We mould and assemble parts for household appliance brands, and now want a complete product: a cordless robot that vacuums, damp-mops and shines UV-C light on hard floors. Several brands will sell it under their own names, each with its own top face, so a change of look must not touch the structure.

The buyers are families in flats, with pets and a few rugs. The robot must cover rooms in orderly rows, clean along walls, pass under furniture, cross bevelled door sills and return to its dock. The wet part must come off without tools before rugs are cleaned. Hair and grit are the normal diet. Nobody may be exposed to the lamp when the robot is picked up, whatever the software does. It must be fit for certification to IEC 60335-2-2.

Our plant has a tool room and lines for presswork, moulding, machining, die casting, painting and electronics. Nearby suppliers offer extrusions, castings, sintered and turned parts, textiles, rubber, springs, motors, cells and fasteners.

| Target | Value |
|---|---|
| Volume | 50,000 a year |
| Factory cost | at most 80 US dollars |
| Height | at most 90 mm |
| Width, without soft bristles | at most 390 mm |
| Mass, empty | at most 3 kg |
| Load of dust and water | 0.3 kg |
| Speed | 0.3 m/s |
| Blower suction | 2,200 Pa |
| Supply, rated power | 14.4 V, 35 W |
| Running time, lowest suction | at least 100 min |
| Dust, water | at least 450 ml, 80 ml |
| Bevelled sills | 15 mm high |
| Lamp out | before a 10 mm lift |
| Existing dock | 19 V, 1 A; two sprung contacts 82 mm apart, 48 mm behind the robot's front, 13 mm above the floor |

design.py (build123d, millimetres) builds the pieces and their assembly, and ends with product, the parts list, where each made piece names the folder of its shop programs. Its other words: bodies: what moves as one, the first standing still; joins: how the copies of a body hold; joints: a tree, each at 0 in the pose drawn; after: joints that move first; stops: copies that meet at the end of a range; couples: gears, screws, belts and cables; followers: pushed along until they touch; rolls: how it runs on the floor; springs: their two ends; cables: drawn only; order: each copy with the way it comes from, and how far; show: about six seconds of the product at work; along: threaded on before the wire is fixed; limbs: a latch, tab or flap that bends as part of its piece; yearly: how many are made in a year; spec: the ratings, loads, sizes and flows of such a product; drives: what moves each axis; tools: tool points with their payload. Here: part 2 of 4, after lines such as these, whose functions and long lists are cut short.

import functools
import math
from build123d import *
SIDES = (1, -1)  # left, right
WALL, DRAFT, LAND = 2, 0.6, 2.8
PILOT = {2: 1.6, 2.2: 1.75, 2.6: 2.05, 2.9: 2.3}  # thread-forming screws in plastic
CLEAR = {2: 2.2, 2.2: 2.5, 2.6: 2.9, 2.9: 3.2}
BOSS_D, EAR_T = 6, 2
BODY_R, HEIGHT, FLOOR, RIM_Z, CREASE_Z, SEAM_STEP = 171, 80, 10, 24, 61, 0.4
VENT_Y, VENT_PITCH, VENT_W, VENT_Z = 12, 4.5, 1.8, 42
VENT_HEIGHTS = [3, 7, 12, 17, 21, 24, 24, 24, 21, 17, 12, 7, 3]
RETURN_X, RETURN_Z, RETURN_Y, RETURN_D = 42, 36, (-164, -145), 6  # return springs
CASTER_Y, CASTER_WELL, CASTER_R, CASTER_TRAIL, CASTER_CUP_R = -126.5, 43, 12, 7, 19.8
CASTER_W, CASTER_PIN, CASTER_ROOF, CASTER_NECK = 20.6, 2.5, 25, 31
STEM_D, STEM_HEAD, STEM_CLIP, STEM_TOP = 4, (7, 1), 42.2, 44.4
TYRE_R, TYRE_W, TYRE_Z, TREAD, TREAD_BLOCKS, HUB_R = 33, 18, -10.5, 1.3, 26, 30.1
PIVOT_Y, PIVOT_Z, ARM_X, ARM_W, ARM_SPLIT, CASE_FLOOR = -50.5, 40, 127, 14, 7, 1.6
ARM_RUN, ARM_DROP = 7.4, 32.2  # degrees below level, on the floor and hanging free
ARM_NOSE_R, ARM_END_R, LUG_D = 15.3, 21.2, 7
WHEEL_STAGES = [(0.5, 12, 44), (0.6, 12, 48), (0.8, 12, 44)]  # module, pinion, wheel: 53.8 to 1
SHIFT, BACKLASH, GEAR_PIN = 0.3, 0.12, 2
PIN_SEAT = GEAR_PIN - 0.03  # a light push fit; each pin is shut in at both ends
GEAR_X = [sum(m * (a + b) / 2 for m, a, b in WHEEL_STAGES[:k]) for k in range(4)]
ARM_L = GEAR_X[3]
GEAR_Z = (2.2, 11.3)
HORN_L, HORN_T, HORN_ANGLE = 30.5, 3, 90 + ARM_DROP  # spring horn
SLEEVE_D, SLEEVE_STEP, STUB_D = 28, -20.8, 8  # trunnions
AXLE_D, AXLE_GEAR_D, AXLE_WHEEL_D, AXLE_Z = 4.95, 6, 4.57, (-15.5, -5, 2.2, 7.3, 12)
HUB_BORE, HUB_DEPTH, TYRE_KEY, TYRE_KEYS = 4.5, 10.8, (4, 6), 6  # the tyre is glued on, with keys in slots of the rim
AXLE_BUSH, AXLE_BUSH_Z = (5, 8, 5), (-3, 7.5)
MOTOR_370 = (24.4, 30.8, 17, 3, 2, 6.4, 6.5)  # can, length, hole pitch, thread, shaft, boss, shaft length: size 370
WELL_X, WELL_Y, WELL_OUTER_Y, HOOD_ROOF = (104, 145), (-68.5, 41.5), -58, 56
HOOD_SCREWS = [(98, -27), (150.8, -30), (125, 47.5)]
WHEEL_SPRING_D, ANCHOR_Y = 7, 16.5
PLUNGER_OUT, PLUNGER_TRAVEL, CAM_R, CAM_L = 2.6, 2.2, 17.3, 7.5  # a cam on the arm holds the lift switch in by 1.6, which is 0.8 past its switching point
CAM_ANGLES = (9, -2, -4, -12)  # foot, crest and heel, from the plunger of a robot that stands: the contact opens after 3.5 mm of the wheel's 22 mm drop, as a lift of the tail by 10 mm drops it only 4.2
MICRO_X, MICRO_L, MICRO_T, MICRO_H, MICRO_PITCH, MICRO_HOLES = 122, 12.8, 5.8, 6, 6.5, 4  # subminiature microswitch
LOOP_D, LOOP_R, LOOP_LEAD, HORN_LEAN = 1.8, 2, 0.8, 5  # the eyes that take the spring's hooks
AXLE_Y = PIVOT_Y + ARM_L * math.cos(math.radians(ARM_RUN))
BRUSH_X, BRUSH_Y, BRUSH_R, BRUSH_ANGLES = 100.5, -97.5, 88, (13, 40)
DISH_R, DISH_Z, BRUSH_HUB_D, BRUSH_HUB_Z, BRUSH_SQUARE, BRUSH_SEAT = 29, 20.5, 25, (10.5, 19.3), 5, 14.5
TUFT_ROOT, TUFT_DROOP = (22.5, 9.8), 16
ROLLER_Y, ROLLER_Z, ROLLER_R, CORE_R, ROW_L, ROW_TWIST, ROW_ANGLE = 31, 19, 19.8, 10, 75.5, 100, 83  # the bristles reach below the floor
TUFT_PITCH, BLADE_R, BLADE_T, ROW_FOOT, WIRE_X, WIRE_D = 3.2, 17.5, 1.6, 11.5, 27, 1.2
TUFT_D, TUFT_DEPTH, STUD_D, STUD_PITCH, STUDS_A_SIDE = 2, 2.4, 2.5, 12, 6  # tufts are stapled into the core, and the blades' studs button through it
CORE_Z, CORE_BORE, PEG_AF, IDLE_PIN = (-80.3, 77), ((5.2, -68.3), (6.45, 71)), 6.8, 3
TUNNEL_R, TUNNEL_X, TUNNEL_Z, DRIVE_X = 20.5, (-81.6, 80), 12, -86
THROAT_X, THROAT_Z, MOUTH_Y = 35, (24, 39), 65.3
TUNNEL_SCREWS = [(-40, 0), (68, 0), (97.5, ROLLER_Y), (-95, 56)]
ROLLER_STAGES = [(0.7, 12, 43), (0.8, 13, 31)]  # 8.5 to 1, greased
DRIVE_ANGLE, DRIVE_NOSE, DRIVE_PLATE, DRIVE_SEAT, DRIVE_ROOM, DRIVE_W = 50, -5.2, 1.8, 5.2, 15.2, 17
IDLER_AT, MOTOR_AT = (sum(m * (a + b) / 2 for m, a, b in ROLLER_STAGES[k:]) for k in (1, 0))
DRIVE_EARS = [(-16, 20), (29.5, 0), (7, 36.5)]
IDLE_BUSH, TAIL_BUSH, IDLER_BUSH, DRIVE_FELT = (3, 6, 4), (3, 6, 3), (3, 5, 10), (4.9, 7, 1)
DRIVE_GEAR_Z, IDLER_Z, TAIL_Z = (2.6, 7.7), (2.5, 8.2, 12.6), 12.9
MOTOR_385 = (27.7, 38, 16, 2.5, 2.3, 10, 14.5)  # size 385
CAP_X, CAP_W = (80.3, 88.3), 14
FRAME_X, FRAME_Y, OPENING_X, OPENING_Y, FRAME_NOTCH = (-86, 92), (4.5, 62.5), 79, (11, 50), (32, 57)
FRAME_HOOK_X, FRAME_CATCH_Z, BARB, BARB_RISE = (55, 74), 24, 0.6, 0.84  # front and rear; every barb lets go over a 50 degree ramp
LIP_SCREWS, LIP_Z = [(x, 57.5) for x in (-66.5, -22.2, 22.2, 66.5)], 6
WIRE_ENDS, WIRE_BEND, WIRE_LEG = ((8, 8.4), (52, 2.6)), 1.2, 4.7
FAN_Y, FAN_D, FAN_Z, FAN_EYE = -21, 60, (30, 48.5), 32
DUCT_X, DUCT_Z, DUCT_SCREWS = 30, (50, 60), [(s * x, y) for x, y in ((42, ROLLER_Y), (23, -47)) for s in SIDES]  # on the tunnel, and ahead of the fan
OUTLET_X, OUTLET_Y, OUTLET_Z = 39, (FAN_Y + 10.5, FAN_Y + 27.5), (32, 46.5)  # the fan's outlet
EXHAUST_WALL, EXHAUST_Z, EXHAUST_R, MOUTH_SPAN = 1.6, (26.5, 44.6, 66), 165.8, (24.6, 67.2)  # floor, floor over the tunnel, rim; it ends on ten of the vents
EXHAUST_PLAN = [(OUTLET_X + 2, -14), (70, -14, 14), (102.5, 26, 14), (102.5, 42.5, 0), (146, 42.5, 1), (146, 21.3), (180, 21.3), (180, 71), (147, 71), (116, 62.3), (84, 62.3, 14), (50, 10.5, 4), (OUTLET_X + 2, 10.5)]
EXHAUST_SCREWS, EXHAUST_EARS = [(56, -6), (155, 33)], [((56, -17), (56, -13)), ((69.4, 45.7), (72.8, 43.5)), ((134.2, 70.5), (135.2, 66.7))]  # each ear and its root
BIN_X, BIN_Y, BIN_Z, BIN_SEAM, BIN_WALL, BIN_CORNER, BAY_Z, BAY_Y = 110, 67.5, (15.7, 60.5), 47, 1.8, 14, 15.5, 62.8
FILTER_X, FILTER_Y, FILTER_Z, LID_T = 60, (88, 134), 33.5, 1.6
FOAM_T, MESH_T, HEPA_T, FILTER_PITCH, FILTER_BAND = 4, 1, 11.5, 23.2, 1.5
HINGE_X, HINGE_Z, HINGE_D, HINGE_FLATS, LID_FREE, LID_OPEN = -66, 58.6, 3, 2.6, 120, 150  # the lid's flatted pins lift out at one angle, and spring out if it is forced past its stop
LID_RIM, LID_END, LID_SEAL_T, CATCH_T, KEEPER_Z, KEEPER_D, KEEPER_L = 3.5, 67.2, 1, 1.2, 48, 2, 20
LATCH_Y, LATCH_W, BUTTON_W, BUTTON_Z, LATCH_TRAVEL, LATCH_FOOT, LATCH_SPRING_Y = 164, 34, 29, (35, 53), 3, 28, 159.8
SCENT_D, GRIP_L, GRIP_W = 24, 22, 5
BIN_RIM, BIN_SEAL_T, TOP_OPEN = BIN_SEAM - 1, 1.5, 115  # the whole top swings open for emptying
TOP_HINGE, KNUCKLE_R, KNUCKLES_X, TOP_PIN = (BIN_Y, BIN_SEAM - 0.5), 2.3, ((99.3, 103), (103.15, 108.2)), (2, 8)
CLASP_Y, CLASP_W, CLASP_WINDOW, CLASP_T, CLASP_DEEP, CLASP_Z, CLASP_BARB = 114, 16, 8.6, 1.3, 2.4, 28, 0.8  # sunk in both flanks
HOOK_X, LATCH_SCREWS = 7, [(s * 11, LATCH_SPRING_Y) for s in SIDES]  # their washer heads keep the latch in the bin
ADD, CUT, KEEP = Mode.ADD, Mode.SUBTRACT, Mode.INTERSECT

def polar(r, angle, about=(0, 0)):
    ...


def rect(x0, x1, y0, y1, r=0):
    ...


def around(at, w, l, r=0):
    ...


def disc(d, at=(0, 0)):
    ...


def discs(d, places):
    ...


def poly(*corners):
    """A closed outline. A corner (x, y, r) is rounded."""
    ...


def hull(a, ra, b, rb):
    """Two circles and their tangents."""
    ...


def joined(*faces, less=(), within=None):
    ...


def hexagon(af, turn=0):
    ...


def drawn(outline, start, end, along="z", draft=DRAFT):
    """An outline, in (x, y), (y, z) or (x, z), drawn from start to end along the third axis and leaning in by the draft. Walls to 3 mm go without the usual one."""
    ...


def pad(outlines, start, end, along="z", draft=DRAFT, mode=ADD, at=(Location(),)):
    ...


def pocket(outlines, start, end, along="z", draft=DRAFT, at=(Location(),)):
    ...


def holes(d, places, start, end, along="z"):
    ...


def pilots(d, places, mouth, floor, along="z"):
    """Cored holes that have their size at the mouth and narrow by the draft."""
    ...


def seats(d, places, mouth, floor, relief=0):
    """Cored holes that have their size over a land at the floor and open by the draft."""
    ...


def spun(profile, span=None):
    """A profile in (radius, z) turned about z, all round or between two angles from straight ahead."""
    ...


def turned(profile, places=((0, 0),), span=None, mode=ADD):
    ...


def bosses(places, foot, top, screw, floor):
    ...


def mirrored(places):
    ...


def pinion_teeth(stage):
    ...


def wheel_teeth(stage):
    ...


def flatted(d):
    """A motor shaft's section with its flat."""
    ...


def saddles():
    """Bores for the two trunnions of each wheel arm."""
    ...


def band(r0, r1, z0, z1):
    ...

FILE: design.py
# Caster

def make_caster_cup():
    r, top, half = CASTER_CUP_R, CASTER_ROOF + WALL, CASTER_W / 2 + 0.4
    bowl = lambda t, z: [(0, 5.5 + t), (r - 0.9 - t, 5.5 + t, 8.5 - t), (r - t, z), (0, z)]
    with BuildPart() as part:
        turned(band(0, r + 2, 0, top))
        turned(bowl(1.8, top + 1), mode=CUT)
        pad([rect(-half - 1.8, half + 1.8, -r - 9, 8, 7), around((0, -CASTER_TRAIL), 32, 6, 1)], 0, top, draft=0.5)
        turned(bowl(0, top), mode=KEEP)
        pocket(rect(-half - 0.15, half + 0.15, -r - 9, 6.1, 5), 0, CASTER_ROOF, draft=0.5)
        pad(disc(8.4), CASTER_ROOF, CASTER_NECK)
        seats(STEM_D - 0.04, [(0, 0)], CASTER_ROOF, CASTER_NECK)
        pocket(joined(disc(CASTER_PIN, (-CASTER_TRAIL, CASTER_R)), poly(*[(-CASTER_TRAIL + y, z) for y, z in [(-1, CASTER_R), (-1, CASTER_R - 1.5), (-1.8, 0), (1.8, 0), (1, CASTER_R - 1.5), (1, CASTER_R)]])), -14.2, 14.2, "x", 0)
    return part.part


def make_caster_roller():
    half = CASTER_W / 2
    with BuildPart() as part:
        with BuildSketch(Plane.XZ):
            with BuildLine():
                ThreePointArc((CASTER_R - 3.2, -half + 0.5), (CASTER_R, 0), (CASTER_R - 3.2, half - 0.5))
                Polyline((CASTER_R - 3.2, half - 0.5), (3, half - 0.5), (2.8, half), (0, half), (0, -half), (2.8, -half), (3, -half + 0.5), (CASTER_R - 3.2, -half + 0.5))
            make_face()
        revolve(axis=Axis.Z)
        for s in SIDES:
            turned([(3, s * 0.9), (CASTER_R - 4.05, s * 0.9), (CASTER_R - 3.9, s * (half + 1)), (2.85, s * (half + 1))], mode=CUT)
        for s in SIDES:
            seats(CASTER_PIN + 0.15, [(0, 0)], s * half, -s * LAND / 2)
    return part.part


STEM_PROFILE = [(0, CASTER_ROOF - STEM_HEAD[1]), (STEM_HEAD[0] / 2, CASTER_ROOF - STEM_HEAD[1]), (STEM_HEAD[0] / 2, CASTER_ROOF), (STEM_D / 2, CASTER_ROOF), (STEM_D / 2, STEM_TOP - 0.4), (STEM_D / 2 - 0.4, STEM_TOP), (0, STEM_TOP)]


def make_caster_stem():
    """Knurled into the cup, with a groove for a DIN 6799 clip"""
    with BuildPart() as part:
        turned(STEM_PROFILE)
        turned(band(1.6, STEM_D, STEM_CLIP, STEM_CLIP + 0.65), mode=CUT)
    return part.part


# Wheel arms

ARM_LUGS = [polar(18, HORN_ANGLE), *[polar(ARM_END_R + 0.6, angle, (ARM_L, 0)) for angle in (-72, 50)]]
GEAR_PINS = [(x, 0) for x in GEAR_X[1:3]]


def arm_outline(inset=0):
    return hull((0, 0), ARM_NOSE_R - inset, (ARM_L, 0), ARM_END_R - inset)


def make_gear_case(side=1):
    can, _, pitch, thread, _, boss, _ = MOTOR_370
    with BuildPart() as part:
        pad([arm_outline(), *discs(LUG_D - 0.1, ARM_LUGS)], ARM_SPLIT, 0, draft=1)
        pad(arm_outline(1.05), ARM_SPLIT, ARM_SPLIT + 1, draft=3)  # lap joint
        pocket(arm_outline(WALL - 0.1), ARM_SPLIT + 1, CASE_FLOOR, draft=1)
        # Motor sleeve, which is the inner trunnion
        turned([(can / 2 + 0.2, 0), (SLEEVE_D / 2 + 1.15, 0), (SLEEVE_D / 2 + 0.93, SLEEVE_STEP), (SLEEVE_D / 2, SLEEVE_STEP), (SLEEVE_D / 2 - 0.04, SLEEVE_STEP - 3), (can / 2 + 0.45, SLEEVE_STEP - 3)])
        pad(poly(*[polar(r, 90 + ARM_RUN + a) for r, a in zip((SLEEVE_D / 2 + 0.6, CAM_R, CAM_R, SLEEVE_D / 2 + 0.6), CAM_ANGLES)]), ARM_SPLIT, -CAM_L)  # cam of the lift switch
        holes(boss + 0.1, [(0, 0)], 0, CASE_FLOOR)
        holes(thread + 0.3, [(0, s * pitch / 2) for s in SIDES], 0, CASE_FLOOR)
        # Seats of the gear pins and the axle's bush
        pad(discs(5, GEAR_PINS), -1, GEAR_Z[0] - 0.2)
        holes(can + 0.4, [(0, 0)], -1, 0)
        pad(disc(5, GEAR_PINS[1]), -1, -2.2)
        holes(PIN_SEAT, GEAR_PINS, -1, GEAR_Z[0])
        pad(disc(AXLE_BUSH[1] + 3.6, (ARM_L, 0)), 1, AXLE_BUSH_Z[0] - 1.2, draft=1)
        seats(AXLE_BUSH[1] - 0.06, [(ARM_L, 0)], CASE_FLOOR, AXLE_BUSH_Z[0], 0.6)
        pocket(disc(AXLE_D + 0.7, (ARM_L, 0)), AXLE_BUSH_Z[0], AXLE_BUSH_Z[0] - 2, draft=-3)
        pilots(PILOT[2.2], ARM_LUGS, ARM_SPLIT, 1.2)
        if side < 0:
            mirror(about=Plane.XZ, mode=Mode.REPLACE)
    return part.part


def make_gear_cover(side=1):
    roof, top = ARM_W - CASE_FLOOR, polar(HORN_L, HORN_ANGLE)
    knee, eye, tip = [polar(back, ARM_DROP, top) for back in (-HORN_LEAN, 0, LOOP_LEAD)]
    with BuildPart() as part:
        pad([arm_outline(), *discs(LUG_D - 0.1, ARM_LUGS)], ARM_SPLIT, ARM_W, draft=1)
        pad([hull(ARM_LUGS[0], LUG_D / 2, knee, 2.4), hull(knee, LOOP_R, tip, LOOP_R)], ARM_SPLIT, ARM_SPLIT + HORN_T, draft=1)  # spring horn and drop stop
        holes(LOOP_D, [eye], ARM_SPLIT, ARM_W)
        pocket(arm_outline(WALL - 0.1), ARM_SPLIT, roof, draft=1)
        pocket(arm_outline(0.97), ARM_SPLIT, ARM_SPLIT + 1.15, draft=3)
        # Outer trunnion, pin seats and bush seat
        turned([(0, ARM_W), (6, ARM_W), (5.9, ARM_W + 1.9), (STUB_D / 2, ARM_W + 1.9), (STUB_D / 2 - 0.03, ARM_W + 4.6), (STUB_D / 2 - 0.4, ARM_W + 5), (0, ARM_W + 5)])
        pocket(disc(4.8), roof, ARM_W + 3.4)
        pad(discs(5, GEAR_PINS), roof, GEAR_Z[1] + 0.2)
        holes(GEAR_PIN + 0.05, GEAR_PINS, GEAR_Z[1], ARM_W - 0.95)
        pad(disc(AXLE_BUSH[1] + 3.6, (ARM_L, 0)), roof, AXLE_BUSH_Z[1], draft=1)
        seats(AXLE_BUSH[1] - 0.06, [(ARM_L, 0)], AXLE_BUSH_Z[1], AXLE_BUSH_Z[1] + AXLE_BUSH[2], 0.3)
        pad(discs(LUG_D - 0.5, ARM_LUGS[1:]), roof, ARM_SPLIT + 1.15, draft=1)
        pocket(discs(4.8, ARM_LUGS), ARM_W, ARM_SPLIT + EAR_T, draft=1)
        holes(CLEAR[2.2], ARM_LUGS, ARM_SPLIT, ARM_W)
        if side < 0:
            mirror(about=Plane.XZ, mode=Mode.REPLACE)
    return part.part


def make_pinion(stage, shaft, width):
    with BuildPart() as part:
        pad(pinion_teeth(stage), 0, width, draft=0)
        pocket(flatted(0.976 * shaft), 0, width, draft=0)
    return part.part


def make_wheel_pinion():
    return make_pinion(WHEEL_STAGES[0], MOTOR_370[4], 4.2)


def make_cluster(driven, driving, wheel_w, pinion_w, bore=GEAR_PIN + 0.14):
    """A wheel with the next stage's pinion, turning on a steel pin"""
    root = driven[0] * (driven[2] / 2 - 1.25 - SHIFT)
    with BuildPart() as part:
        pad(wheel_teeth(driven), 0, wheel_w, draft=0)
        pocket(joined(disc(2 * root - 3.2), less=[disc(1.3 * bore + 2)]), 0, wheel_w - WALL, draft=1)
        pad(pinion_teeth(driving), wheel_w, wheel_w + pinion_w, draft=0)
        seats(bore, [(0, 0)], 0, (wheel_w + pinion_w + LAND) / 2)
        seats(bore, [(0, 0)], wheel_w + pinion_w, (wheel_w + pinion_w - LAND) / 2)
    return part.part


def make_first_gear():
    return make_cluster(*WHEEL_STAGES[:2], 3.5, GEAR_Z[1] - GEAR_Z[0] - 3.5)


def make_second_gear():
    return make_cluster(*WHEEL_STAGES[1:], 4, GEAR_Z[1] - GEAR_Z[0] - 4)


def make_axle_gear():
    module, _, count = WHEEL_STAGES[2]
    with BuildPart() as part:
        pad(wheel_teeth(WHEEL_STAGES[2]), 0, 4.5, draft=0)
        pocket(disc(module * count - 6.5), 4.5, 2.2)
        pad(disc(AXLE_GEAR_D + 5), 0, AXLE_Z[3] - AXLE_Z[2])
        seats(AXLE_GEAR_D - 0.06, [(0, 0)], AXLE_Z[3] - AXLE_Z[2], 0)
    return part.part


AXLE_PROFILE = [(0, AXLE_Z[0]), (AXLE_WHEEL_D / 2 - 0.4, AXLE_Z[0]), (AXLE_WHEEL_D / 2, AXLE_Z[0] + 0.6), (AXLE_WHEEL_D / 2, AXLE_Z[1]), (AXLE_D / 2, AXLE_Z[1] + 0.5), (AXLE_D / 2, AXLE_Z[2]), (AXLE_GEAR_D / 2, AXLE_Z[2]),
                (AXLE_GEAR_D / 2, AXLE_Z[3] - 0.4), (AXLE_GEAR_D / 2 - 0.3, AXLE_Z[3]), (AXLE_D / 2, AXLE_Z[3]), (AXLE_D / 2, AXLE_Z[4] - 0.4), (AXLE_D / 2 - 0.4, AXLE_Z[4]), (0, AXLE_Z[4])]


def make_axle():
    """Knurled for the gear and the wheel"""
    with BuildPart() as part:
        turned(AXLE_PROFILE)
    return part.part


KEY_PLACES = [Rot(0, 0, 360 * (k + 0.5) / TYRE_KEYS) for k in range(TYRE_KEYS)]


def make_wheel_hub(drilled=True):
    face, back, mouth = TYRE_Z - TYRE_W / 2, TYRE_Z + TYRE_W / 2, AXLE_Z[1] - 0.1
    with BuildPart() as part:
        turned([(0, face + 0.4), (HUB_R - 5, face + 0.4), (HUB_R - 4, face), (HUB_R - 0.1, face), (HUB_R, TYRE_Z), (HUB_R - 0.1, back), (HUB_R - 1.8, back), (HUB_R - 2.1, face + 2.3, 1), (0, face + 2.3)])
        pad(disc(AXLE_WHEEL_D + 4.6), face + 2, mouth)
        pad(rect(3.5, HUB_R - 1.2, -0.65, 0.65), face + 2, face + 10, at=[Rot(0, 0, 60 * k) for k in range(6)])
        pocket(around((HUB_R, 0), 4.6, TYRE_KEY[0] + 0.05), TYRE_Z - TYRE_KEY[1] / 2, back, draft=-DRAFT, at=KEY_PLACES)
        if drilled:
            turned([(0, mouth), (HUB_BORE / 2, mouth), (HUB_BORE / 2, mouth - HUB_DEPTH), (0, mouth - HUB_DEPTH - 0.3 * HUB_BORE)], mode=CUT)
        else:
            pocket(disc(HUB_BORE - 0.3), mouth, mouth - HUB_DEPTH, draft=1)
    return part.part


def make_tyre():
    half, root, pitch = TYRE_W / 2, TYRE_R - TREAD, 2 * math.pi * TYRE_R / TREAD_BLOCKS
    long, sweep = pitch - 2.2, 3.4
    chevron = poly((-1.2, 0.6), (sweep - 1, 5.4), (sweep - 1, half + 1), (sweep - 1 + long, half + 1), (sweep - 1 + long, 5), (long - 1.2, 0.6), (long / 2 - 2.6, -1.2))
    with BuildPart() as tread:
        pad(chevron, root - 1.2, TYRE_R + 1, "x", 0, at=[Rot(0, 0, 360 * k / TREAD_BLOCKS) for k in range(TREAD_BLOCKS)])
        pad(chevron.mirror(Plane.XZ), root - 1.2, TYRE_R + 1, "x", 0, at=[Rot(0, 0, 360 * (k + 0.5) / TREAD_BLOCKS) for k in range(TREAD_BLOCKS)])
        turned([(root - 1, -half), (TYRE_R - 0.8, -half), (TYRE_R, 2.5 - half), (TYRE_R, half - 2.5), (TYRE_R - 0.8, half), (root - 1, half)], mode=KEEP)
    with BuildPart() as part:
        turned([(HUB_R + 0.11, -half), (root, -half), (root, half), (HUB_R + 0.11, half), (HUB_R + 0.02, 0)])
        for s in SIDES:
            pad(around((HUB_R - 0.5, 0), 2.4, TYRE_KEY[0]), 0, s * TYRE_KEY[1] / 2, at=KEY_PLACES)
        add(tread.part)
    return part.part


SPRING_X, SPRING_Z = ARM_X + ARM_SPLIT + HORN_T / 2, PIVOT_Z + HORN_L
STOP_Y = PIVOT_Y + LUG_D / 2 + 0.2
WHEEL_SPRING_L = ANCHOR_Y - PIVOT_Y
MICRO_Z = HOOD_ROOF + WALL
MICRO_SCREW, MICRO_PEG = [(PIVOT_Y + s * MICRO_PITCH / 2, MICRO_Z + MICRO_HOLES) for s in (-1, 1)]


def make_wheel_hood(side=1):
    """Caps the trunnions, stops the arm both ways, and carries the spring and the lift switch"""
    (inner, outer), (nose, tail), roof = WELL_X, WELL_Y, HOOD_ROOF + WALL
    arch = lambda t: drawn(disc(2 * (TYRE_R + 4.2 - t), (AXLE_Y, TYRE_R)), inner - 1, outer, "x", 0) & drawn(rect(inner + t, ARM_X + 2.2 - t, nose, tail + 5), PIVOT_Z, HEIGHT)
    with BuildPart() as part:
        pad(poly((inner, nose), (ARM_X - 1, nose), (ARM_X - 1, WELL_OUTER_Y), (outer, WELL_OUTER_Y), (outer, tail), (inner, tail)), PIVOT_Z, roof)
        add(arch(0))
        pad(rect(inner + 0.4, inner + 2.4, nose + 1, AXLE_Y - 20), roof, roof + 4.5)  # rib over the saddle
        pocket(rect(inner + WALL, outer - WALL, nose + WALL, tail - WALL), PIVOT_Z, HOOD_ROOF)
        add(arch(WALL), mode=CUT)
        pocket(rect(ARM_X - 1.7, outer - WALL - 0.2, nose - 1, STOP_Y), PIVOT_Z, roof)
        pad(rect(ARM_X + 1, outer - 1, AXLE_Y - 1, AXLE_Y + 1), HOOD_ROOF + 0.5, TYRE_R + ARM_END_R)
        anchor = joined(poly((ANCHOR_Y + 0.2, roof - 1), (ANCHOR_Y + 14, roof - 1), (ANCHOR_Y + 4, SPRING_Z + LOOP_R), (ANCHOR_Y + 0.4, SPRING_Z + LOOP_R)),
                        hull((ANCHOR_Y - LOOP_LEAD, SPRING_Z), LOOP_R, (ANCHOR_Y + 2, SPRING_Z), LOOP_R), less=[disc(LOOP_D, (ANCHOR_Y, SPRING_Z))])
        add(drawn(anchor, inner, outer, "x", 0) & drawn(around((SPRING_X, ANCHOR_Y), HORN_T, 40), HOOD_ROOF, HEIGHT))
        # The lift switch is pegged and screwed to a post, over a window for its cam
        face = MICRO_X - MICRO_T / 2
        pocket(rect(face, ARM_X + ARM_SPLIT + 0.3, PIVOT_Y - 5, PIVOT_Y + 9), HOOD_ROOF, roof)
        pad(rect(face - 4.4, face, PIVOT_Y - 6.2, PIVOT_Y + 6.2), roof, roof + MICRO_H + 1)
        pad(disc(CLEAR[2] - 0.1, MICRO_PEG), face - 0.2, face + LAND, "x")
        pilots(PILOT[2], [MICRO_SCREW], face, face - 4.6, "x")
        for x, y in HOOD_SCREWS:
            wall = (min(max(x, inner), outer), min(y, tail))
            pad(joined(hull((x, y), 3.4, wall, 4.4), less=[rect(inner + 1, outer - 1, nose, tail - 1)]), PIVOT_Z, PIVOT_Z + EAR_T)
        holes(CLEAR[2.6], HOOD_SCREWS, PIVOT_Z, PIVOT_Z + EAR_T)
        saddles()
        if side < 0:
            mirror(about=Plane.YZ, mode=Mode.REPLACE)
    return part.part


def make_spring(outer, wire, length):
    with BuildPart() as part:
        turned(band(outer / 2 - wire, outer / 2, 0, length))
    return part.part


WHEEL_SPRING = (WHEEL_SPRING_D, 0.9, WHEEL_SPRING_L)
BUMPER_SPRING = (RETURN_D, 0.45, RETURN_Y[1] - RETURN_Y[0])
LATCH_SPRING = (6, 0.45, LATCH_FOOT - BIN_Z[0] - BIN_WALL)


def make_wheel_spring():
    return make_spring(*WHEEL_SPRING)


def make_bumper_spring():
    return make_spring(*BUMPER_SPRING)


def make_latch_spring():
    return make_spring(*LATCH_SPRING)


# Side brushes

TUFT_PLACES = [Rot(0, 0, 120 * k) * Pos(TUFT_ROOT[0], 0, TUFT_ROOT[1]) * Rot(0, TUFT_DROOP, 0) for k in range(3)]
TUFT_SECTION = (3.4, 2)


def make_brush_hub():
    r, (low, high) = BRUSH_HUB_D / 2, BRUSH_HUB_Z
    with BuildPart() as arm:
        pad(poly((10, 17.2), (17, 17, 8), (22, 12.2, 4), (27, 10.7), (27.3, 8.4), (26.6, 6.5), (20, 8.4, 6), (15.5, 13.3, 4), (10, 13.4)), -2.9, 2.9, "y", 0)
        fillet([e for e in arm.edges().filter_by(Plane.XZ) if 10 < e.center().X < 26.5], 1.2)
    with BuildPart() as part:
        turned([(0, low), (7.8, low, 1.5), (r, low + 4.4, 3), (r - 0.1, high), (0, high)])
        add([Rot(0, 0, 120 * k) * arm.part for k in range(3)])
        turned([(5.6, high), (5.7, low + 1.9), (7.2, low + 1.9), (r - 1.9, low + 5), (r - 1.7, high)], mode=CUT)
        pocket(around((0, 0), BRUSH_SQUARE + 0.15, BRUSH_SQUARE + 0.15), high, BRUSH_SEAT)
        pocket(around((0, 0), 6, 6, 0.8), low, BRUSH_SEAT - 1.5)
        holes(2.3, [(0, 0)], low, high)
        pocket(around((0, 0), *TUFT_SECTION), 0, 8, "x", 0, at=TUFT_PLACES)
    return part.part


def make_tuft():
    """A bundle of nylon bristles that fans out from its root."""
    length = (BRUSH_R - TUFT_ROOT[0]) / math.cos(math.radians(TUFT_DROOP))

    def fan(root, tip, strands):
        ends, step = [], tip / strands
        for k in range(strands):
            y = -tip / 2 + k * step
            ends += [(length - k % 2, y + 0.25), (length - k % 2, y + step - 0.25), (length * 0.42, (y + step) * 0.42)]
        return poly((0, -root / 2), (18, -root / 2), *ends[:-1], (18, root / 2), (0, root / 2))

    with BuildPart() as part:
        pad(fan(TUFT_SECTION[0], 12, 7), -4, 4, draft=0)
        pad(fan(TUFT_SECTION[1], 5, 3), -8, 8, "y", 0, KEEP)
    return part.part


# Main roller. Its own z is the robot's x.

def chevron_row(section):
    """A section in (radius, across) that winds back from the roller's middle to both ends."""
    half = Solid.extrude_linear_with_rotation(section.rotate(Axis.Z, -ROW_TWIST / 2), (0, 0, 0), (0, 0, ROW_L), ROW_TWIST)
    return [half, half.mirror(Plane.XY)]


def on_row(z, turn):
    """A place on a chevron that lies turn degrees round the core, with its own z pointing outward."""
    return Pos(0, 0, z) * Rot(0, 0, turn + ROW_TWIST * (abs(z) / ROW_L - 0.5)) * Rot(0, 90, 0)


def bore_at(z):
    (r0, z0), (r1, z1) = CORE_BORE
    return r0 + (r1 - r0) * (z - z0) / (z1 - z0)


TUFTS_A_SIDE = int((ROW_L - 1.6) / TUFT_PITCH)
TUFT_Z = [z for z in (k * TUFT_PITCH for k in range(-TUFTS_A_SIDE, TUFTS_A_SIDE + 1)) if abs(abs(z) - WIRE_X) > 2]
STUD_Z = [s * (k + 0.5) * STUD_PITCH for s in SIDES for k in range(STUDS_A_SIDE)]
BLADE_ANGLES = [ROW_ANGLE + 90, ROW_ANGLE + 270]
TUFT_HOLES = [on_row(z, ROW_ANGLE + turn) for turn in (0, 180) for z in TUFT_Z]
STUD_HOLES = [on_row(z, turn) for turn in BLADE_ANGLES for z in STUD_Z]


def make_roller_core(drilled=True):
    (start, end), (_, (bore, seat)), floor = CORE_Z, CORE_BORE, CORE_R - TUFT_DEPTH
    tuft_hole = spun([(0, floor - 0.3 * TUFT_D), (TUFT_D / 2, floor), (TUFT_D / 2, CORE_R + 1), (0, CORE_R + 1)])
    with BuildPart() as part:
        turned([(0, start), (11, start), (11, start + 2), (CORE_R + 0.6, start + 2.2), (CORE_R, start + 4.4), (CORE_R, end), (0, end)])
        turned([(0, CORE_BORE[0][1]), *CORE_BORE, (bore + 0.05, end), (0, end)], mode=CUT)
        turned([(5.6, start), (5.7, start + 5.4), (7.6, start + 5.4), (7.8, start)], mode=CUT)
        pocket(hexagon(PEG_AF + 0.35), start, start + 10)  # drive socket
        if drilled:
            add([place * tuft_hole for place in TUFT_HOLES], mode=CUT)
            pocket(disc(STUD_D), 4, CORE_R + 1, draft=0, at=STUD_HOLES)
    return part.part


def make_roller_plug():
    end, r = CORE_Z[1], CORE_BORE[1][0]
    with BuildPart() as part:
        turned([(0, end - 5.5), (3.2, end - 5.5), (3.3, end), (r - 1.6, end), (r - 1.5, end - 5.5), (r - 0.25, end - 5.5), (r - 0.03, end - 5), (r + 0.02, end), (11, end), (11, end + 2.4), (0, end + 2.4)])
        seats(IDLE_PIN - 0.06, [(0, 0)], end + 3, end - 4.3)
    return part.part


def make_roller_cap():
    """Holds the idle end's bush"""
    with BuildPart() as part:
        pad(joined(disc(CAP_W), rect(-CAP_W / 2, CAP_W / 2, -CAP_W / 2, 0)), *CAP_X)
        seats(IDLE_BUSH[1] - 0.06, [(0, 0)], CAP_X[0], CAP_X[0] + IDLE_BUSH[2])
        pocket(disc(IDLE_PIN + 1), CAP_X[0], CAP_X[1] - 1.2)
    return part.part


def make_blade():
    neck, head = STUD_D / 2 - 0.03, STUD_D / 2 + 0.6
    foot = joined(rect(5, ROW_FOOT, -2, 2), less=[disc(2 * CORE_R)])
    with BuildPart() as part:
        add(chevron_row(joined(foot, rect(ROW_FOOT - 0.5, BLADE_R, -BLADE_T / 2, BLADE_T / 2))))
        for s in SIDES:
            turned(band(ROW_FOOT + 0.4, ROLLER_R, s * WIRE_X - 1.6, s * WIRE_X + 1.6), mode=CUT)
        for z in STUD_Z:  # barbed studs, whose heads open inside the core
            under = math.sqrt(bore_at(z) ** 2 - head ** 2)
            add(on_row(z, 0) * spun([(0, under - 2), (0.7, under - 2), (head, under - 0.5), (head, under), (neck, under), (neck, CORE_R + 0.6), (0, CORE_R + 0.6)]))
    return part.part


def make_roller_tuft():
    """Nylon bristles, doubled over the staple that anchors them in their hole."""
    root, tip = CORE_R - TUFT_DEPTH, ROLLER_R - 0.1
    with BuildPart() as part:
        turned([(0, root), (TUFT_D / 2 + 0.02, root), (TUFT_D / 2 + 0.02, CORE_R), (TUFT_PITCH / 2 - 0.05, tip), (0, tip)])
    return part.part


def vault(r, foot):
    """The tunnel's section in (y, z), drafted from the roller's axis down to foot."""
    lean = (ROLLER_Z - foot) * 0.03
    return joined(joined(disc(2 * r, (ROLLER_Y, ROLLER_Z)), within=rect(0, 70, ROLLER_Z, 70)), poly((ROLLER_Y - r, ROLLER_Z), (ROLLER_Y + r, ROLLER_Z), (ROLLER_Y + r + lean, foot), (ROLLER_Y - r - lean, foot)))


def make_tunnel():
    """The roller's housing with its throat to the bin"""
    r, (right, left), (sill, lintel) = TUNNEL_R + WALL, TUNNEL_X, THROAT_Z
    ears = [(ROLLER_Y - x, ROLLER_Z + y) for x, y in DRIVE_EARS[:2]]
    plan = lambda x0, x1, foot=ROLLER_Z: drawn(rect(x0, x1, -20, 80), foot, 60)
    with BuildPart() as part:
        add(drawn(vault(r, TUNNEL_Z), DRIVE_X, 95, "x", 0) & plan(-100, left + WALL + 0.2, TUNNEL_Z))
        add(drawn(vault(CAP_W / 2 + WALL, TUNNEL_Z), left, 95, "x", 0) & plan(0, CAP_X[1] + 2.7, TUNNEL_Z))
        add(drawn(poly((-2.5, TUNNEL_Z + 3), (-2.3, 23), (20, 33), (43, 43), (50.8, 43), (51.2, TUNNEL_Z + 3)), DRIVE_X, -70, "x", 0) & plan(-100, right + 0.1, TUNNEL_Z))
        pad(rect(-THROAT_X - 2.4, THROAT_X + 2.4, sill - 2.4, lintel + 2.4, 4), ROLLER_Y, MOUTH_Y, "y")
        reach = [((-40, ROLLER_Y - r + 1), 0), ((68, ROLLER_Y - r + 1), 1), ((CAP_X[1], ROLLER_Y), 2)]
        pad([hull(TUNNEL_SCREWS[k], 3.4, root, 5) for root, k in reach] + [hull(TUNNEL_SCREWS[3], 3.4, (-76, TUNNEL_SCREWS[3][1]), 3.6)], ROLLER_Z, ROLLER_Z + EAR_T)
        holes(CLEAR[2.6], TUNNEL_SCREWS, ROLLER_Z, ROLLER_Z + EAR_T)
        bosses(DUCT_SCREWS[:2], ROLLER_Z + r - 2, DUCT_Z[0], 2.6, ROLLER_Z + r)
        add(drawn(vault(TUNNEL_R, TUNNEL_Z - 1), -95, 95, "x", 0) & plan(right - 0.1, left + 0.1, TUNNEL_Z - 1), mode=CUT)
        add(drawn(vault(CAP_W / 2 + 0.05, TUNNEL_Z - 1), -95, 95, "x", 0) & plan(-100, CAP_X[1] + 0.55, TUNNEL_Z - 1), mode=CUT)
        pocket(rect(-THROAT_X, THROAT_X, sill, lintel, 2), MOUTH_Y, ROLLER_Y + 2, "y")
        pilots(PILOT[2.2], ears, DRIVE_X, right + 2, "x")
    return part.part


IDLER, ROLLER_MOTOR = polar(IDLER_AT, DRIVE_ANGLE), polar(MOTOR_AT, DRIVE_ANGLE)
DRIVE_BUSH_Z = DRIVE_PLATE - AXLE_BUSH[2]
ROLLER_MOTOR_SCREWS = [polar(MOTOR_385[2] / 2, DRIVE_ANGLE + s * 90, ROLLER_MOTOR) for s in SIDES]


def drive_outline(inset=0):
    return joined(disc(30.2 - 2 * inset), hull(IDLER, 18.2 - inset, ROLLER_MOTOR, 14 - inset))


def drive_flange():
    return joined(drive_outline(), *[hull(at, 3.5, root, 7) for at, root in zip(DRIVE_EARS, [(-3, 6), polar(4, -60, IDLER), polar(8, 80, IDLER)])])

def make_drive_plate():
    """Carries the roller's motor, the idler's pin, and the drive shaft's inner bush behind a felt seal"""
    with BuildPart() as part:
        pad(drive_flange(), DRIVE_PLATE, 0, draft=1)
        pad(joined(drive_outline(1.7), less=[drive_outline(2.8)]), DRIVE_PLATE, DRIVE_PLATE + 0.5)
        pad(disc(CAP_W), 0, DRIVE_NOSE, draft=1)
        seats(AXLE_BUSH[1] - 0.09, [(0, 0)], DRIVE_PLATE, DRIVE_BUSH_Z, 0.3)
        holes(DRIVE_FELT[1], [(0, 0)], DRIVE_BUSH_Z, DRIVE_BUSH_Z - DRIVE_FELT[2])
        pocket(disc(AXLE_D + 0.6), DRIVE_BUSH_Z - DRIVE_FELT[2], DRIVE_NOSE, draft=-3)
        pad(disc(7, IDLER), DRIVE_PLATE, DRIVE_PLATE + 0.5)
        holes(IDLER_BUSH[0] - 0.03, [IDLER], 0, DRIVE_PLATE + 1)  # the tunnel's end wall closes it
        holes(MOTOR_385[5] + 0.1, [ROLLER_MOTOR], 0, DRIVE_PLATE)
        holes(MOTOR_385[3] + 0.3, ROLLER_MOTOR_SCREWS, 0, DRIVE_PLATE)
        holes(CLEAR[2.2], DRIVE_EARS[:2], 0, DRIVE_PLATE)
        pad(disc(5.2, DRIVE_EARS[2]), 0, -4.4, draft=1)
        pilots(PILOT[2.2], DRIVE_EARS[2:], DRIVE_PLATE, -5)
    return part.part


def make_drive_cover():
    with BuildPart() as part:
        pad(drive_flange(), DRIVE_PLATE, DRIVE_PLATE + EAR_T, draft=1)
        pad(drive_outline(0.05), DRIVE_PLATE, DRIVE_W, draft=1)
        pad(discs(6, DRIVE_EARS), DRIVE_PLATE + EAR_T, DRIVE_SEAT)
        pocket(drive_outline(1.55), DRIVE_PLATE, DRIVE_ROOM, draft=1)
        pad(disc(7, IDLER), DRIVE_ROOM, IDLER_Z[2] + 0.2)
        seats(IDLER_BUSH[0] + 0.03, [IDLER], IDLER_Z[2] + 0.2, DRIVE_W - 0.95)
        pad(disc(TAIL_BUSH[1] + 3.6), DRIVE_ROOM, TAIL_Z)  # seat of the drive shaft's outer bush
        seats(TAIL_BUSH[1] - 0.09, [(0, 0)], TAIL_Z, TAIL_Z + TAIL_BUSH[2])
        holes(CLEAR[2.2], DRIVE_EARS, DRIVE_PLATE, DRIVE_SEAT)
    return part.part


def make_roller_pinion():
    return make_pinion(ROLLER_STAGES[0], MOTOR_385[4], 5.5)


def make_idler():
    """It runs on a bronze bush."""
    low, step, high = IDLER_Z
    return make_cluster(*ROLLER_STAGES, high - step, step - low, IDLER_BUSH[1] - 0.1)


def make_drive_gear():
    low, high = DRIVE_GEAR_Z
    with BuildPart() as part:
        pad(wheel_teeth(ROLLER_STAGES[1]), low, high, draft=0)
        pocket(joined(disc(18.6), less=[disc(10)]), low, low + LAND)
        pad(disc(9), low, DRIVE_PLATE + 0.15)
        holes(AXLE_WHEEL_D - 0.09, [(0, 0)], DRIVE_PLATE, high)
    return part.part


PEG_Z, TAIL_R = DRIVE_NOSE - 0.2, TAIL_BUSH[0] / 2 - 0.025
SHAFT_PROFILE = [(0, PEG_Z - 6), (2.85, PEG_Z - 6), (PEG_AF / 2 - 0.05, PEG_Z - 3.1), (3.95, PEG_Z - 2.5), (3.95, PEG_Z), (AXLE_D / 2, PEG_Z), (AXLE_D / 2, DRIVE_PLATE - 0.3), (AXLE_WHEEL_D / 2, DRIVE_PLATE + 0.1),
                 (AXLE_WHEEL_D / 2, DRIVE_GEAR_Z[1] - 0.8), (TAIL_R, DRIVE_GEAR_Z[1]), (TAIL_R, TAIL_Z + 2.4), (TAIL_R - 0.4, TAIL_Z + 2.8), (0, TAIL_Z + 2.8)]


def make_drive_shaft():
    """Runs in a bush on each side of its gear. Its hexagon turns the roller; the tip tapers, so that the roller tilts off it"""
    with BuildPart() as part:
        turned(SHAFT_PROFILE)
        pad(hexagon(PEG_AF), PEG_Z - 7, DRIVE_W, draft=0, mode=KEEP)
    return part.part


def frame_section(t=0):
    front, rear, top = FRAME_Y[0] + t, FRAME_Y[1] - t, TUNNEL_Z + t
    if t:
        return poly((18.2, top), (18.4, 11), (22.3, 7.5), (27.4, LIP_Z), (rear - 1.6, LIP_Z), (rear, 8.2), (rear + 0.1, top))
    return poly((front, top), (front + 0.1, 9.5), (17, 9.5, 2), (21, 5.8, 6), (27, 4, 12), (rear - 2.6, 4, 2), (rear - 0.1, 7.4), (rear, top))


FRAME_HOOKS = [Pos(s * x, y) * Rot(0, 0, a) for x, y, a in zip(FRAME_HOOK_X, FRAME_Y, (0, 180)) for s in SIDES]
WIRE_HOLES = [(s * WIRE_X, y) for s in SIDES for y, _ in WIRE_ENDS]


def make_brush_frame():
    (right, left), top = FRAME_X, TUNNEL_Z
    with BuildPart() as part:
        add(drawn(frame_section(), right - 1, left + 1, "x", 0) & drawn(rect(right, left, -5, 70), top, 0))
        add(drawn(frame_section(WALL), right, left, "x", 0) & drawn(rect(right + 1.6, left - 1.6, -5, 70), top + 1, 0), mode=CUT)
        pad(rect(CAP_X[0] + 3, left - 1, ROLLER_Y - 1, ROLLER_Y + 1), LIP_Z - 1, top)  # keeps the roller's cap in
        pocket(rect(-OPENING_X, OPENING_X, *OPENING_Y, 1.5), 0, top + 1, draft=0)
        pad([hull((s * WIRE_X, OPENING_Y[0] - 1), 1.6, (s * WIRE_X, OPENING_Y[0]), 1.5) for s in SIDES], 9.5, top)  # lugs over the guard wires
        pocket([rect(s * FRAME_NOTCH[0], s * FRAME_NOTCH[1], FRAME_Y[1] - 2.2, FRAME_Y[1] + 1) for s in SIDES], 0, top + 1)  # finger notches
        pad(discs(6.8, LIP_SCREWS), LIP_Z - 1, LIP_Z + 1.4)
        holes(4.7, LIP_SCREWS, 3, LIP_Z)
        holes(CLEAR[2.2], LIP_SCREWS, 3, top)
        pad(discs(3.4, WIRE_HOLES[1::2]), LIP_Z - 1, LIP_Z + 1.4)
        holes(WIRE_D + 0.1, WIRE_HOLES, 3, top)
        # Four spring fingers snap over keepers of the chassis, and let go when the frame is pulled
        reach, foot = 0.3 + BARB, FRAME_CATCH_Z - 0.2
        tip = foot + (reach - 0.13) * BARB_RISE
        finger = poly((0, top), (-0.13, foot), (-reach, tip), (-reach, tip + 0.4), (0.3, tip + 3), (1, tip + 3), (1.25, top))
        add([hook * (drawn(finger, -5, 5, "x", 0) & drawn(around((0, 0), 8.2, 8), top, 40)) for hook in FRAME_HOOKS])
    return part.part


LIP_PATH = [(46.2, 1.2), (49.2, LIP_Z + 0.7), (54, LIP_Z + 0.7)]


def make_rear_lip():
    (tip, low), (knee, _), (end, _) = LIP_PATH
    with BuildPart() as part:
        pad(poly((tip - 0.5, low), (tip + 0.5, low - 0.2), (knee + 0.6, LIP_Z), (end, LIP_Z), (end, LIP_Z + 1.6), (knee - 0.4, LIP_Z + 1.6)), -OPENING_X + 1, OPENING_X - 1, "x", 0)
        pocket([rect(s * WIRE_X - 1.1, s * WIRE_X + 1.1, 40, 60) for s in SIDES], 0, LIP_Z - 0.8, draft=0)
        holes(3.5, WIRE_HOLES[1::2], LIP_Z - 0.5, LIP_Z + 2)
    return part.part


def make_lip_clamp():
    """Holds the rear lip on the frame; its rib closes the gap under the tunnel"""
    low = LIP_Z + 1.4
    with BuildPart() as part:
        pad(rect(-OPENING_X + 1, OPENING_X - 1, OPENING_Y[1] + 0.8, 59.8, 1), low, low + 2, draft=2)
        pad(around((0, ROLLER_Y + TUNNEL_R + 1.2), 2 * OPENING_X - 3, 1.4), low + 2, TUNNEL_Z - 0.15, draft=2)
        pad(discs(5, LIP_SCREWS), low, low + 5.6, draft=1)
        pilots(PILOT[2.2], LIP_SCREWS, low, low + 6)
    return part.part


def make_guard_wire():
    (y0, z0), (y1, z1) = WIRE_ENDS
    with BuildPart() as part:
        with BuildLine(Plane.YZ) as path:
            FilletPolyline((y0, z0 + WIRE_LEG - 1.2), (y0, z0), (y1, z1), (y1, z1 + WIRE_LEG), radius=WIRE_BEND)
        with BuildSketch(Plane((0, y0, z0 + WIRE_LEG - 1.2))):
            Circle(WIRE_D / 2)
        sweep(path=path.line)
    return part.part


# Air path

def duct_plan(t):
    nose = FAN_Y - FAN_EYE / 2 - 5 - t
    return poly((-DUCT_X - t, MOUTH_Y), (DUCT_X + t, MOUTH_Y), (22 + t, nose, 16 + t), (-22 - t, nose, 16 + t))


def duct_bore():
    return drawn(duct_plan(0), *DUCT_Z, draft=0) & drawn(rect(-50, 50, DUCT_Z[0] + 1.2, DUCT_Z[1] - 1.2), MOUTH_Y, FAN_Y - FAN_EYE, "y", 0.5)


def make_duct():
    """From the bin's outlet to the fan's eye"""
    low, high = DUCT_Z
    with BuildPart() as part:
        pad(duct_plan(1.8), low, high)
        pad([hull(at, 3.4, root, 6) for at, root in zip(DUCT_SCREWS, mirrored([(DUCT_X - 2, ROLLER_Y)]) + mirrored([(15, FAN_Y - 16)]))], low, low + EAR_T)
        add(duct_bore(), mode=CUT)
        holes(FAN_EYE, [(0, FAN_Y)], low, low + 3)
        holes(CLEAR[2.6], DUCT_SCREWS, low, low + EAR_T)
    return part.part


def exhaust_plan(t=0):
    with BuildSketch() as sketch:
        add(poly(*[(x, y, *[k + EXHAUST_WALL + 1.2 for k in r]) for x, y, *r in EXHAUST_PLAN]))
        if t:
            offset(amount=-t, kind=Kind.INTERSECTION)
        add(disc(2 * (EXHAUST_R - t)), mode=KEEP)
    return sketch.face()


def exhaust_form(t=0):
    """The exhaust's outside, set in by t. It climbs over the tunnel, passes behind the left wheel and drops to the vents."""
    (floor, deck, rim), lean = EXHAUST_Z, 0.43 * t
    with BuildPart() as part:
        pad(exhaust_plan(t), rim, floor + t)
        pocket(poly((1 - lean, floor + t - 1), (25 - lean, deck + t), (80, deck + t), (80, floor + t - 1)), 30, 110, "x", 0)
        pocket(poly((105, floor + t - 1), (105, deck + t), (131 + lean, deck + t), (146 + lean, floor + t - 1)), 30, 80, "y", 0)
    return part.part


def exhaust_ears():
    return [hull(at, 2.7, root, 2.9) for at, root in EXHAUST_EARS]


EXHAUST_LID_SCREWS = [at for at, _ in EXHAUST_EARS]
MOUTH = (*MOUTH_SPAN, VENT_Z - max(VENT_HEIGHTS) / 2 - 0.5, VENT_Z + max(VENT_HEIGHTS) / 2 + 0.5)


def make_exhaust():
    """From the fan's outlet to the vents"""
    floor, _, rim = EXHAUST_Z
    with BuildPart() as part:
        add(exhaust_form())
        pad(exhaust_ears(), rim, rim - 6.5)
        add(exhaust_form(EXHAUST_WALL), mode=CUT)
        pocket(rect(*OUTLET_Y, *OUTLET_Z, 1), OUTLET_X + 1.9, OUTLET_X + 4.6, "x", 0)
        add(drawn(rect(*MOUTH, 1.5), 140, 180, "x", 0) & spun(band(EXHAUST_R - EXHAUST_WALL - 0.6, BODY_R, 0, HEIGHT), (80, 130)), mode=CUT)
        pilots(PILOT[2.2], EXHAUST_LID_SCREWS, rim, rim - 5.6)
        holes(CLEAR[2.6], EXHAUST_SCREWS, floor - 0.5, floor + 2.5)
    return part.part


def make_exhaust_lid():
    """Its lip laps inside the walls"""
    rim = EXHAUST_Z[2]
    with BuildPart() as part:
        pad(joined(exhaust_plan(), *exhaust_ears()), rim, rim + EXHAUST_WALL)
        pad(joined(exhaust_plan(EXHAUST_WALL + 0.15), less=[exhaust_plan(EXHAUST_WALL + 1.25)]), rim, rim - 2.5)
        holes(CLEAR[2.2], EXHAUST_LID_SCREWS, rim, rim + EXHAUST_WALL)
    return part.part


def make_vent_seal():
    """Foam tape round the exhaust's mouth, which the shell squeezes"""
    front, rear, low, high = MOUTH
    with BuildPart() as part:
        turned([(EXHAUST_R - 0.42, low - 4), (EXHAUST_R + 3.1, low - 4), (EXHAUST_R + 3.4, high + 4), (EXHAUST_R - 0.08, high + 4)], span=(80, 130))
        pad(frame_of(rear - front, high - low, 3), 140, 180, "x", 0, KEEP, at=[Pos(0, (front + rear) / 2, VENT_Z)])
    return part.part


def flat(outline, t):
    with BuildPart() as part:
        pad(outline, 0, t, draft=0)
    return part.part


def frame_of(w, h, rim):
    return joined(around((0, 0), w + 2 * rim, h + 2 * rim, 3), less=[around((0, 0), w, h, 1.5)])


def make_fan_seal():
    return flat(joined(disc(FAN_EYE + 13), less=[disc(FAN_EYE + 1)]), 2.3)


def make_exhaust_seal():
    return flat(frame_of(OUTLET_Y[1] - OUTLET_Y[0], OUTLET_Z[1] - OUTLET_Z[0], 3.1), 3.2)


def make_inlet_seal():
    return flat(frame_of(2 * THROAT_X - 1, THROAT_Z[1] - THROAT_Z[0] - 1, 3.5), 3.5)


def make_outlet_seal():
    return flat(frame_of(2 * DUCT_X - 1, 5.4, 3.1), 3.2)


def make_pack_cushion():
    return flat(around((0, 0), 50, 16, 2), 1.5)


# Dust bin

def bin_outline(t=0):
    x, y = BIN_X - t, BIN_Y + t
    cut = BIN_CORNER - 0.6 * t
    recesses = [around((s * (BIN_X + 3), CLASP_Y), 2 * (CLASP_DEEP + 3 + t), CLASP_W + 7 + 2 * t) for s in SIDES]
    return joined(poly((-x, 180), (-x, y + cut), (cut - x, y), (x - cut, y), (x, y + cut), (x, 180)), less=recesses, within=disc(2 * (BODY_R - t)))


def bin_bowl(t=0):
    return spun([(0, BIN_Z[0] + t), (BODY_R - 6 - 0.4 * t, BIN_Z[0] + t, 5 - t), (BODY_R + 1 - t, 23 + 0.4 * t), (BODY_R + 1 - t, 70), (0, 70)])


def latch_chute(t=0):
    return joined(rect(-LATCH_W / 2 - 0.5 - t, LATCH_W / 2 + 0.5 + t, LATCH_Y - 8.5 - t, 180), within=disc(2 * (BODY_R - BIN_WALL - 0.6 + t)))


def knuckles(span, web, start, end):
    """A hinge lug at each front corner; web is its arm in (y, z)."""
    return [drawn(joined(disc(2 * KNUCKLE_R, TOP_HINGE), web), -120, 120, "x", 0) & drawn(rect(s * span[0], s * span[1], 50, 100), start, end, draft=0.5) for s in SIDES]


CLASP_X = BIN_X - 0.3 - CLASP_T


def make_bin():
    floor, (y, z), flank = BIN_Z[0] + BIN_WALL, TOP_HINGE, BIN_X - CLASP_DEEP
    with BuildPart() as part:
        pad(bin_outline(), BIN_RIM, BIN_Z[0] - 1)
        # Lugs of the top's hinge and barbs for its clasps
        add([lug - drawn(bin_outline(0.6), 0, HEIGHT, draft=0) for lug in knuckles(KNUCKLES_X[1], poly((y, z - KNUCKLE_R + 0.2), (y + 15, z - 9), (y + 15, BIN_RIM), (y, BIN_RIM)), z + KNUCKLE_R + 0.1, 30)])
        for s in SIDES:
            barb = poly(*[(s * x, h) for x, h in [(flank - 0.6, CLASP_Z), (CLASP_X + CLASP_BARB, CLASP_Z), (CLASP_X + CLASP_BARB, CLASP_Z + 0.8), (flank + 0.05, BIN_RIM), (flank - 0.6, BIN_RIM)]])
            add(drawn(barb, CLASP_Y - 9, CLASP_Y + 9, "y", 0) & drawn(around((s * BIN_X, CLASP_Y), 20, CLASP_WINDOW - 2), CLASP_Z, BIN_SEAM))
        add(drawn(bin_outline(BIN_WALL), BIN_RIM, BIN_Z[0]) & bin_bowl(BIN_WALL), mode=CUT)
        # Chute, guides, spring peg and stop posts of the latch
        pad(latch_chute(BIN_WALL), BIN_Z[0] + 0.5, BIN_RIM)
        add(drawn(latch_chute(), BIN_RIM, BIN_Z[0]) & bin_bowl(BIN_WALL), mode=CUT)
        pad([rect(s * (LATCH_W / 2 - 2), s * (LATCH_W / 2 + 1), y0, y1) for s in SIDES for y0, y1 in ((LATCH_Y - 2, LATCH_Y - 0.05), (LATCH_Y + 2.05, BODY_R - 2))], floor - 1, BIN_RIM, draft=0.5)
        pad(disc(4.2, (0, LATCH_SPRING_Y)), floor - 1, floor + 5)
        pad(discs(4.8, LATCH_SCREWS), floor - 1, LATCH_FOOT + 2)
        pilots(PILOT[2.2] + 0.12, LATCH_SCREWS, LATCH_FOOT + 2, floor + 1)
        add(bin_bowl(), mode=KEEP)
        pocket(rect(-BUTTON_W / 2 - 0.3, BUTTON_W / 2 + 0.3, BUTTON_Z[0] - LATCH_TRAVEL, 60, 3), LATCH_Y + 2.5, 180, "y", 0)
        pocket(rect(-THROAT_X + 1, THROAT_X - 1, THROAT_Z[0] + 0.5, THROAT_Z[1] - 0.5, 2), BIN_Y - 1, BIN_Y + 3, "y", 0)
        holes(TOP_PIN[0] - 0.03, [TOP_HINGE], KNUCKLES_X[0][0], BIN_X, "x")
        holes(TOP_PIN[0] - 0.03, [TOP_HINGE], -KNUCKLES_X[0][0], -BIN_X, "x")
    return part.part


def make_bin_seal():
    """Foam tape under the top's rim; it runs in front of the latch's chute"""
    outside = joined(bin_outline(0.1), less=[rect(-LATCH_W / 2 - 0.6, LATCH_W / 2 + 0.6, LATCH_Y - 8.6, 180)])
    return flat(joined(outside, less=[joined(bin_outline(BIN_WALL + 0.1), less=[latch_chute(BIN_WALL + 0.1)])]), BIN_SEAL_T)


def filter_outline(more=0, r=3):
    return rect(-FILTER_X - more, FILTER_X + more, FILTER_Y[0] - more, FILTER_Y[1] + more, r)


FILTER_MID = sum(FILTER_Y) / 2
LID_Z = BIN_Z[1] - LID_T
KEEPER_X = LID_END + KEEPER_D / 2 + 0.2


def make_bin_top():
    top, (sill, lintel), land = BIN_Z[1], (DUCT_Z[0] + 1.7, DUCT_Z[1] - 2.8), LID_Z - 0.7 * LID_SEAL_T
    front, rear, hinge = FILTER_Y[0] - LID_RIM, FILTER_Y[1] + LID_RIM, (HINGE_X, HINGE_Z)
    foot = polar(top - HINGE_Z + 0.02, LID_OPEN + 90, hinge)
    stop = poly(foot, polar(8, LID_OPEN, foot), (HINGE_X, top + 1), (HINGE_X, foot[1]))
    with BuildPart() as part:
        pad(bin_outline(), BIN_SEAM, top)
        # Lugs of its hinge, two spring clasps, and a lip that enters the bin
        y, z = TOP_HINGE
        add(knuckles(KNUCKLES_X[0], poly((y - 1.4, z + 1), (y + 1, BIN_SEAM), (y + 8, BIN_SEAM), (y + 8, z + 9)), z - KNUCKLE_R - 0.1, top))
        for s in SIDES:
            inner, outer, tip = CLASP_X, CLASP_X + CLASP_T, CLASP_Z - 5
            clasp = poly(*[(s * x, h) for x, h in [(inner - 2, BIN_SEAM), (inner - 0.25, BIN_SEAM), (inner, tip + 2), (inner + 0.6, tip), (outer - 0.05, tip), (outer + 0.22, BIN_SEAM), (outer + 0.1, BIN_SEAM + 2), (inner - 2, BIN_SEAM + 2.6)]])
            loop = drawn(clasp, CLASP_Y - 9, CLASP_Y + 9, "y", 0) & drawn(around((s * BIN_X, CLASP_Y), 20, CLASP_W), BIN_SEAM + 3, tip - 1)
            add(loop - drawn(around((s * BIN_X, CLASP_Y), 20, CLASP_WINDOW), CLASP_Z - 0.05, top, draft=-DRAFT))
        pad(joined(bin_outline(BIN_WALL + 0.15), less=[latch_chute(BIN_WALL + 0.3)]), BIN_SEAM, BIN_RIM - 1.2)
        pocket(joined(bin_outline(BIN_WALL + 1.2), less=[latch_chute(BIN_WALL + 1.3)]), BIN_RIM - 1.2, top - BIN_WALL)
        pocket(latch_chute(), BIN_SEAM, top - BIN_WALL)
        # Filter well; the lid's rebate, hinge and catch pocket; the clean-air channel
        pad(filter_outline(BIN_WALL + 0.3, 5), top - 1, FILTER_Z - 1.5)
        pad(rect(HINGE_X - 10.5, LID_END + 2, front - 2.3, rear + 2.3, 3), top - 1, land - 1.6)
        pad(rect(HINGE_X - 6, -FILTER_X - 1, front - 5, rear + 5, 1), top - 1, HINGE_Z - 3.8)
        pad(rect(FILTER_X + 1, LID_END + 11.6, FILTER_MID - KEEPER_L / 2 - 2.2, FILTER_MID + KEEPER_L / 2 + 2.2, 2), top - 1, KEEPER_Z - 2.6)
        pad(rect(FILTER_X + 1, LID_END + 11.3, FILTER_MID - 8.2, FILTER_MID + 8.2, 2), KEEPER_Z - 2.6, KEEPER_Z - 6)
        pad(rect(-DUCT_X - 1, DUCT_X + 1, BIN_Y + 1, FILTER_Y[0] - 1), top - 1, sill - 1.7)
        pocket(filter_outline(0.3), top, FILTER_Z)
        pocket(filter_outline(-3, 2), FILTER_Z + 0.5, FILTER_Z - 2)
        pocket(rect(HINGE_X - 2.3, LID_END + 0.3, front - 0.4, rear + 0.4), top, land)
        pocket(rect(HINGE_X - 2.2, HINGE_X + 2.4, front - 0.3, rear + 0.3), land, HINGE_Z - 2.2)
        pocket(stop, front - 0.35, rear + 0.35, "y", 0)
        pocket(joined(disc(HINGE_D + 0.2, hinge), rect(HINGE_X - 1.35, HINGE_X + 1.35, HINGE_Z, top + 1)), front - 3.3, rear + 3.3, "y", 0)
        pocket(rect(FILTER_X + 3.8, LID_END + 9.8, FILTER_MID - KEEPER_L / 2 - 0.4, FILTER_MID + KEEPER_L / 2 + 0.4, 1), top, KEEPER_Z + 1)
        pocket(rect(FILTER_X + 4, LID_END + 9.6, FILTER_MID - 6.5, FILTER_MID + 6.5, 1), KEEPER_Z + 1, KEEPER_Z - 4.4)
        pocket(joined(disc(KEEPER_D + 0.1, (KEEPER_X, KEEPER_Z)), around((KEEPER_X, KEEPER_Z + 1), KEEPER_D + 0.1, 2)), FILTER_MID - KEEPER_L / 2 - 0.2, FILTER_MID + KEEPER_L / 2 + 0.2, "y", 0)
        pocket(rect(-DUCT_X + 1, DUCT_X - 1, sill, lintel, 1), BIN_Y - 1, FILTER_Y[0] + 1, "y")
        pocket(rect(-BUTTON_W / 2 - 0.3, BUTTON_W / 2 + 0.3, 40, BUTTON_Z[1], 3), LATCH_Y + 2.5, 180, "y", 0)
        pocket(rect(-HOOK_X - 0.3, HOOK_X + 0.3, LATCH_Y - 2.3, LATCH_Y + 3), top - 3, top)
        for s in SIDES:
            holes(TOP_PIN[0] + 0.1, [TOP_HINGE], s * (KNUCKLES_X[0][0] - 0.5), s * BIN_X, "x")
    return part.part


def make_filter_lid():
    front, rear, ramp, reach = FILTER_Y[0] - LID_RIM, FILTER_Y[1] + LID_RIM, KEEPER_Z - 0.4, 0.3 + BARB
    tip = ramp - reach * BARB_RISE
    catch = poly((LID_END - CATCH_T - 0.15, LID_Z), (LID_END - 0.12, LID_Z), (LID_END, ramp), (LID_END + reach, tip), (LID_END + reach, tip - 0.3), (LID_END - 0.4, tip - 2.4), (LID_END - CATCH_T + 0.1, tip - 2.4))
    with BuildPart() as part:
        pad(rect(HINGE_X, LID_END - 0.12, front, rear, 1), LID_Z, BIN_Z[1])
        pad(disc(3.8, (HINGE_X, HINGE_Z)), front, rear, "y", 0)
        pad(Pos(HINGE_X, HINGE_Z) * Rot(0, 0, 90 - LID_FREE) * joined(disc(HINGE_D), within=around((0, 0), 4, HINGE_FLATS)), front - 3, rear + 3, "y", 0)
        # A spring catch and the ring for the scent tablet
        add(drawn(catch, front, rear, "y", 0) & drawn(around((LID_END, FILTER_MID), 8, 10), LID_Z, FILTER_Z))
        turned([(SCENT_D / 2, LID_Z), (SCENT_D / 2 + 1.3, LID_Z), (SCENT_D / 2 + 1.25, LID_Z - 3), (SCENT_D / 2 + 0.05, LID_Z - 3)], [(0, FILTER_MID)])
    return part.part


def make_lid_seal():
    return flat(frame_of(2 * FILTER_X + 0.6, FILTER_Y[1] - FILTER_Y[0] + 0.6, 3.1), LID_SEAL_T)


def make_scent_cap():
    """Stretched over the lid's ring."""
    r = SCENT_D / 2 + 1.25
    with BuildPart() as part:
        turned([(0, -4.3), (r + 1.2, -4.3), (r + 1.25, -0.6), (r - 0.17, -0.6), (r - 0.2, -3.1), (0, -3.1)])
        pad(rect(r, r + 6, -4, 4, 1), -4.3, -3.1)
        pocket([around((x, 0), 2, 14, 0.9) for x in (-6, -2, 2, 6)], -4.5, -3)
    return part.part


GRIPS = [(s * 1.5 * FILTER_PITCH, FILTER_MID) for s in SIDES]
GRIP_Z = LID_Z - 0.3 - FILTER_Z - MESH_T - FOAM_T
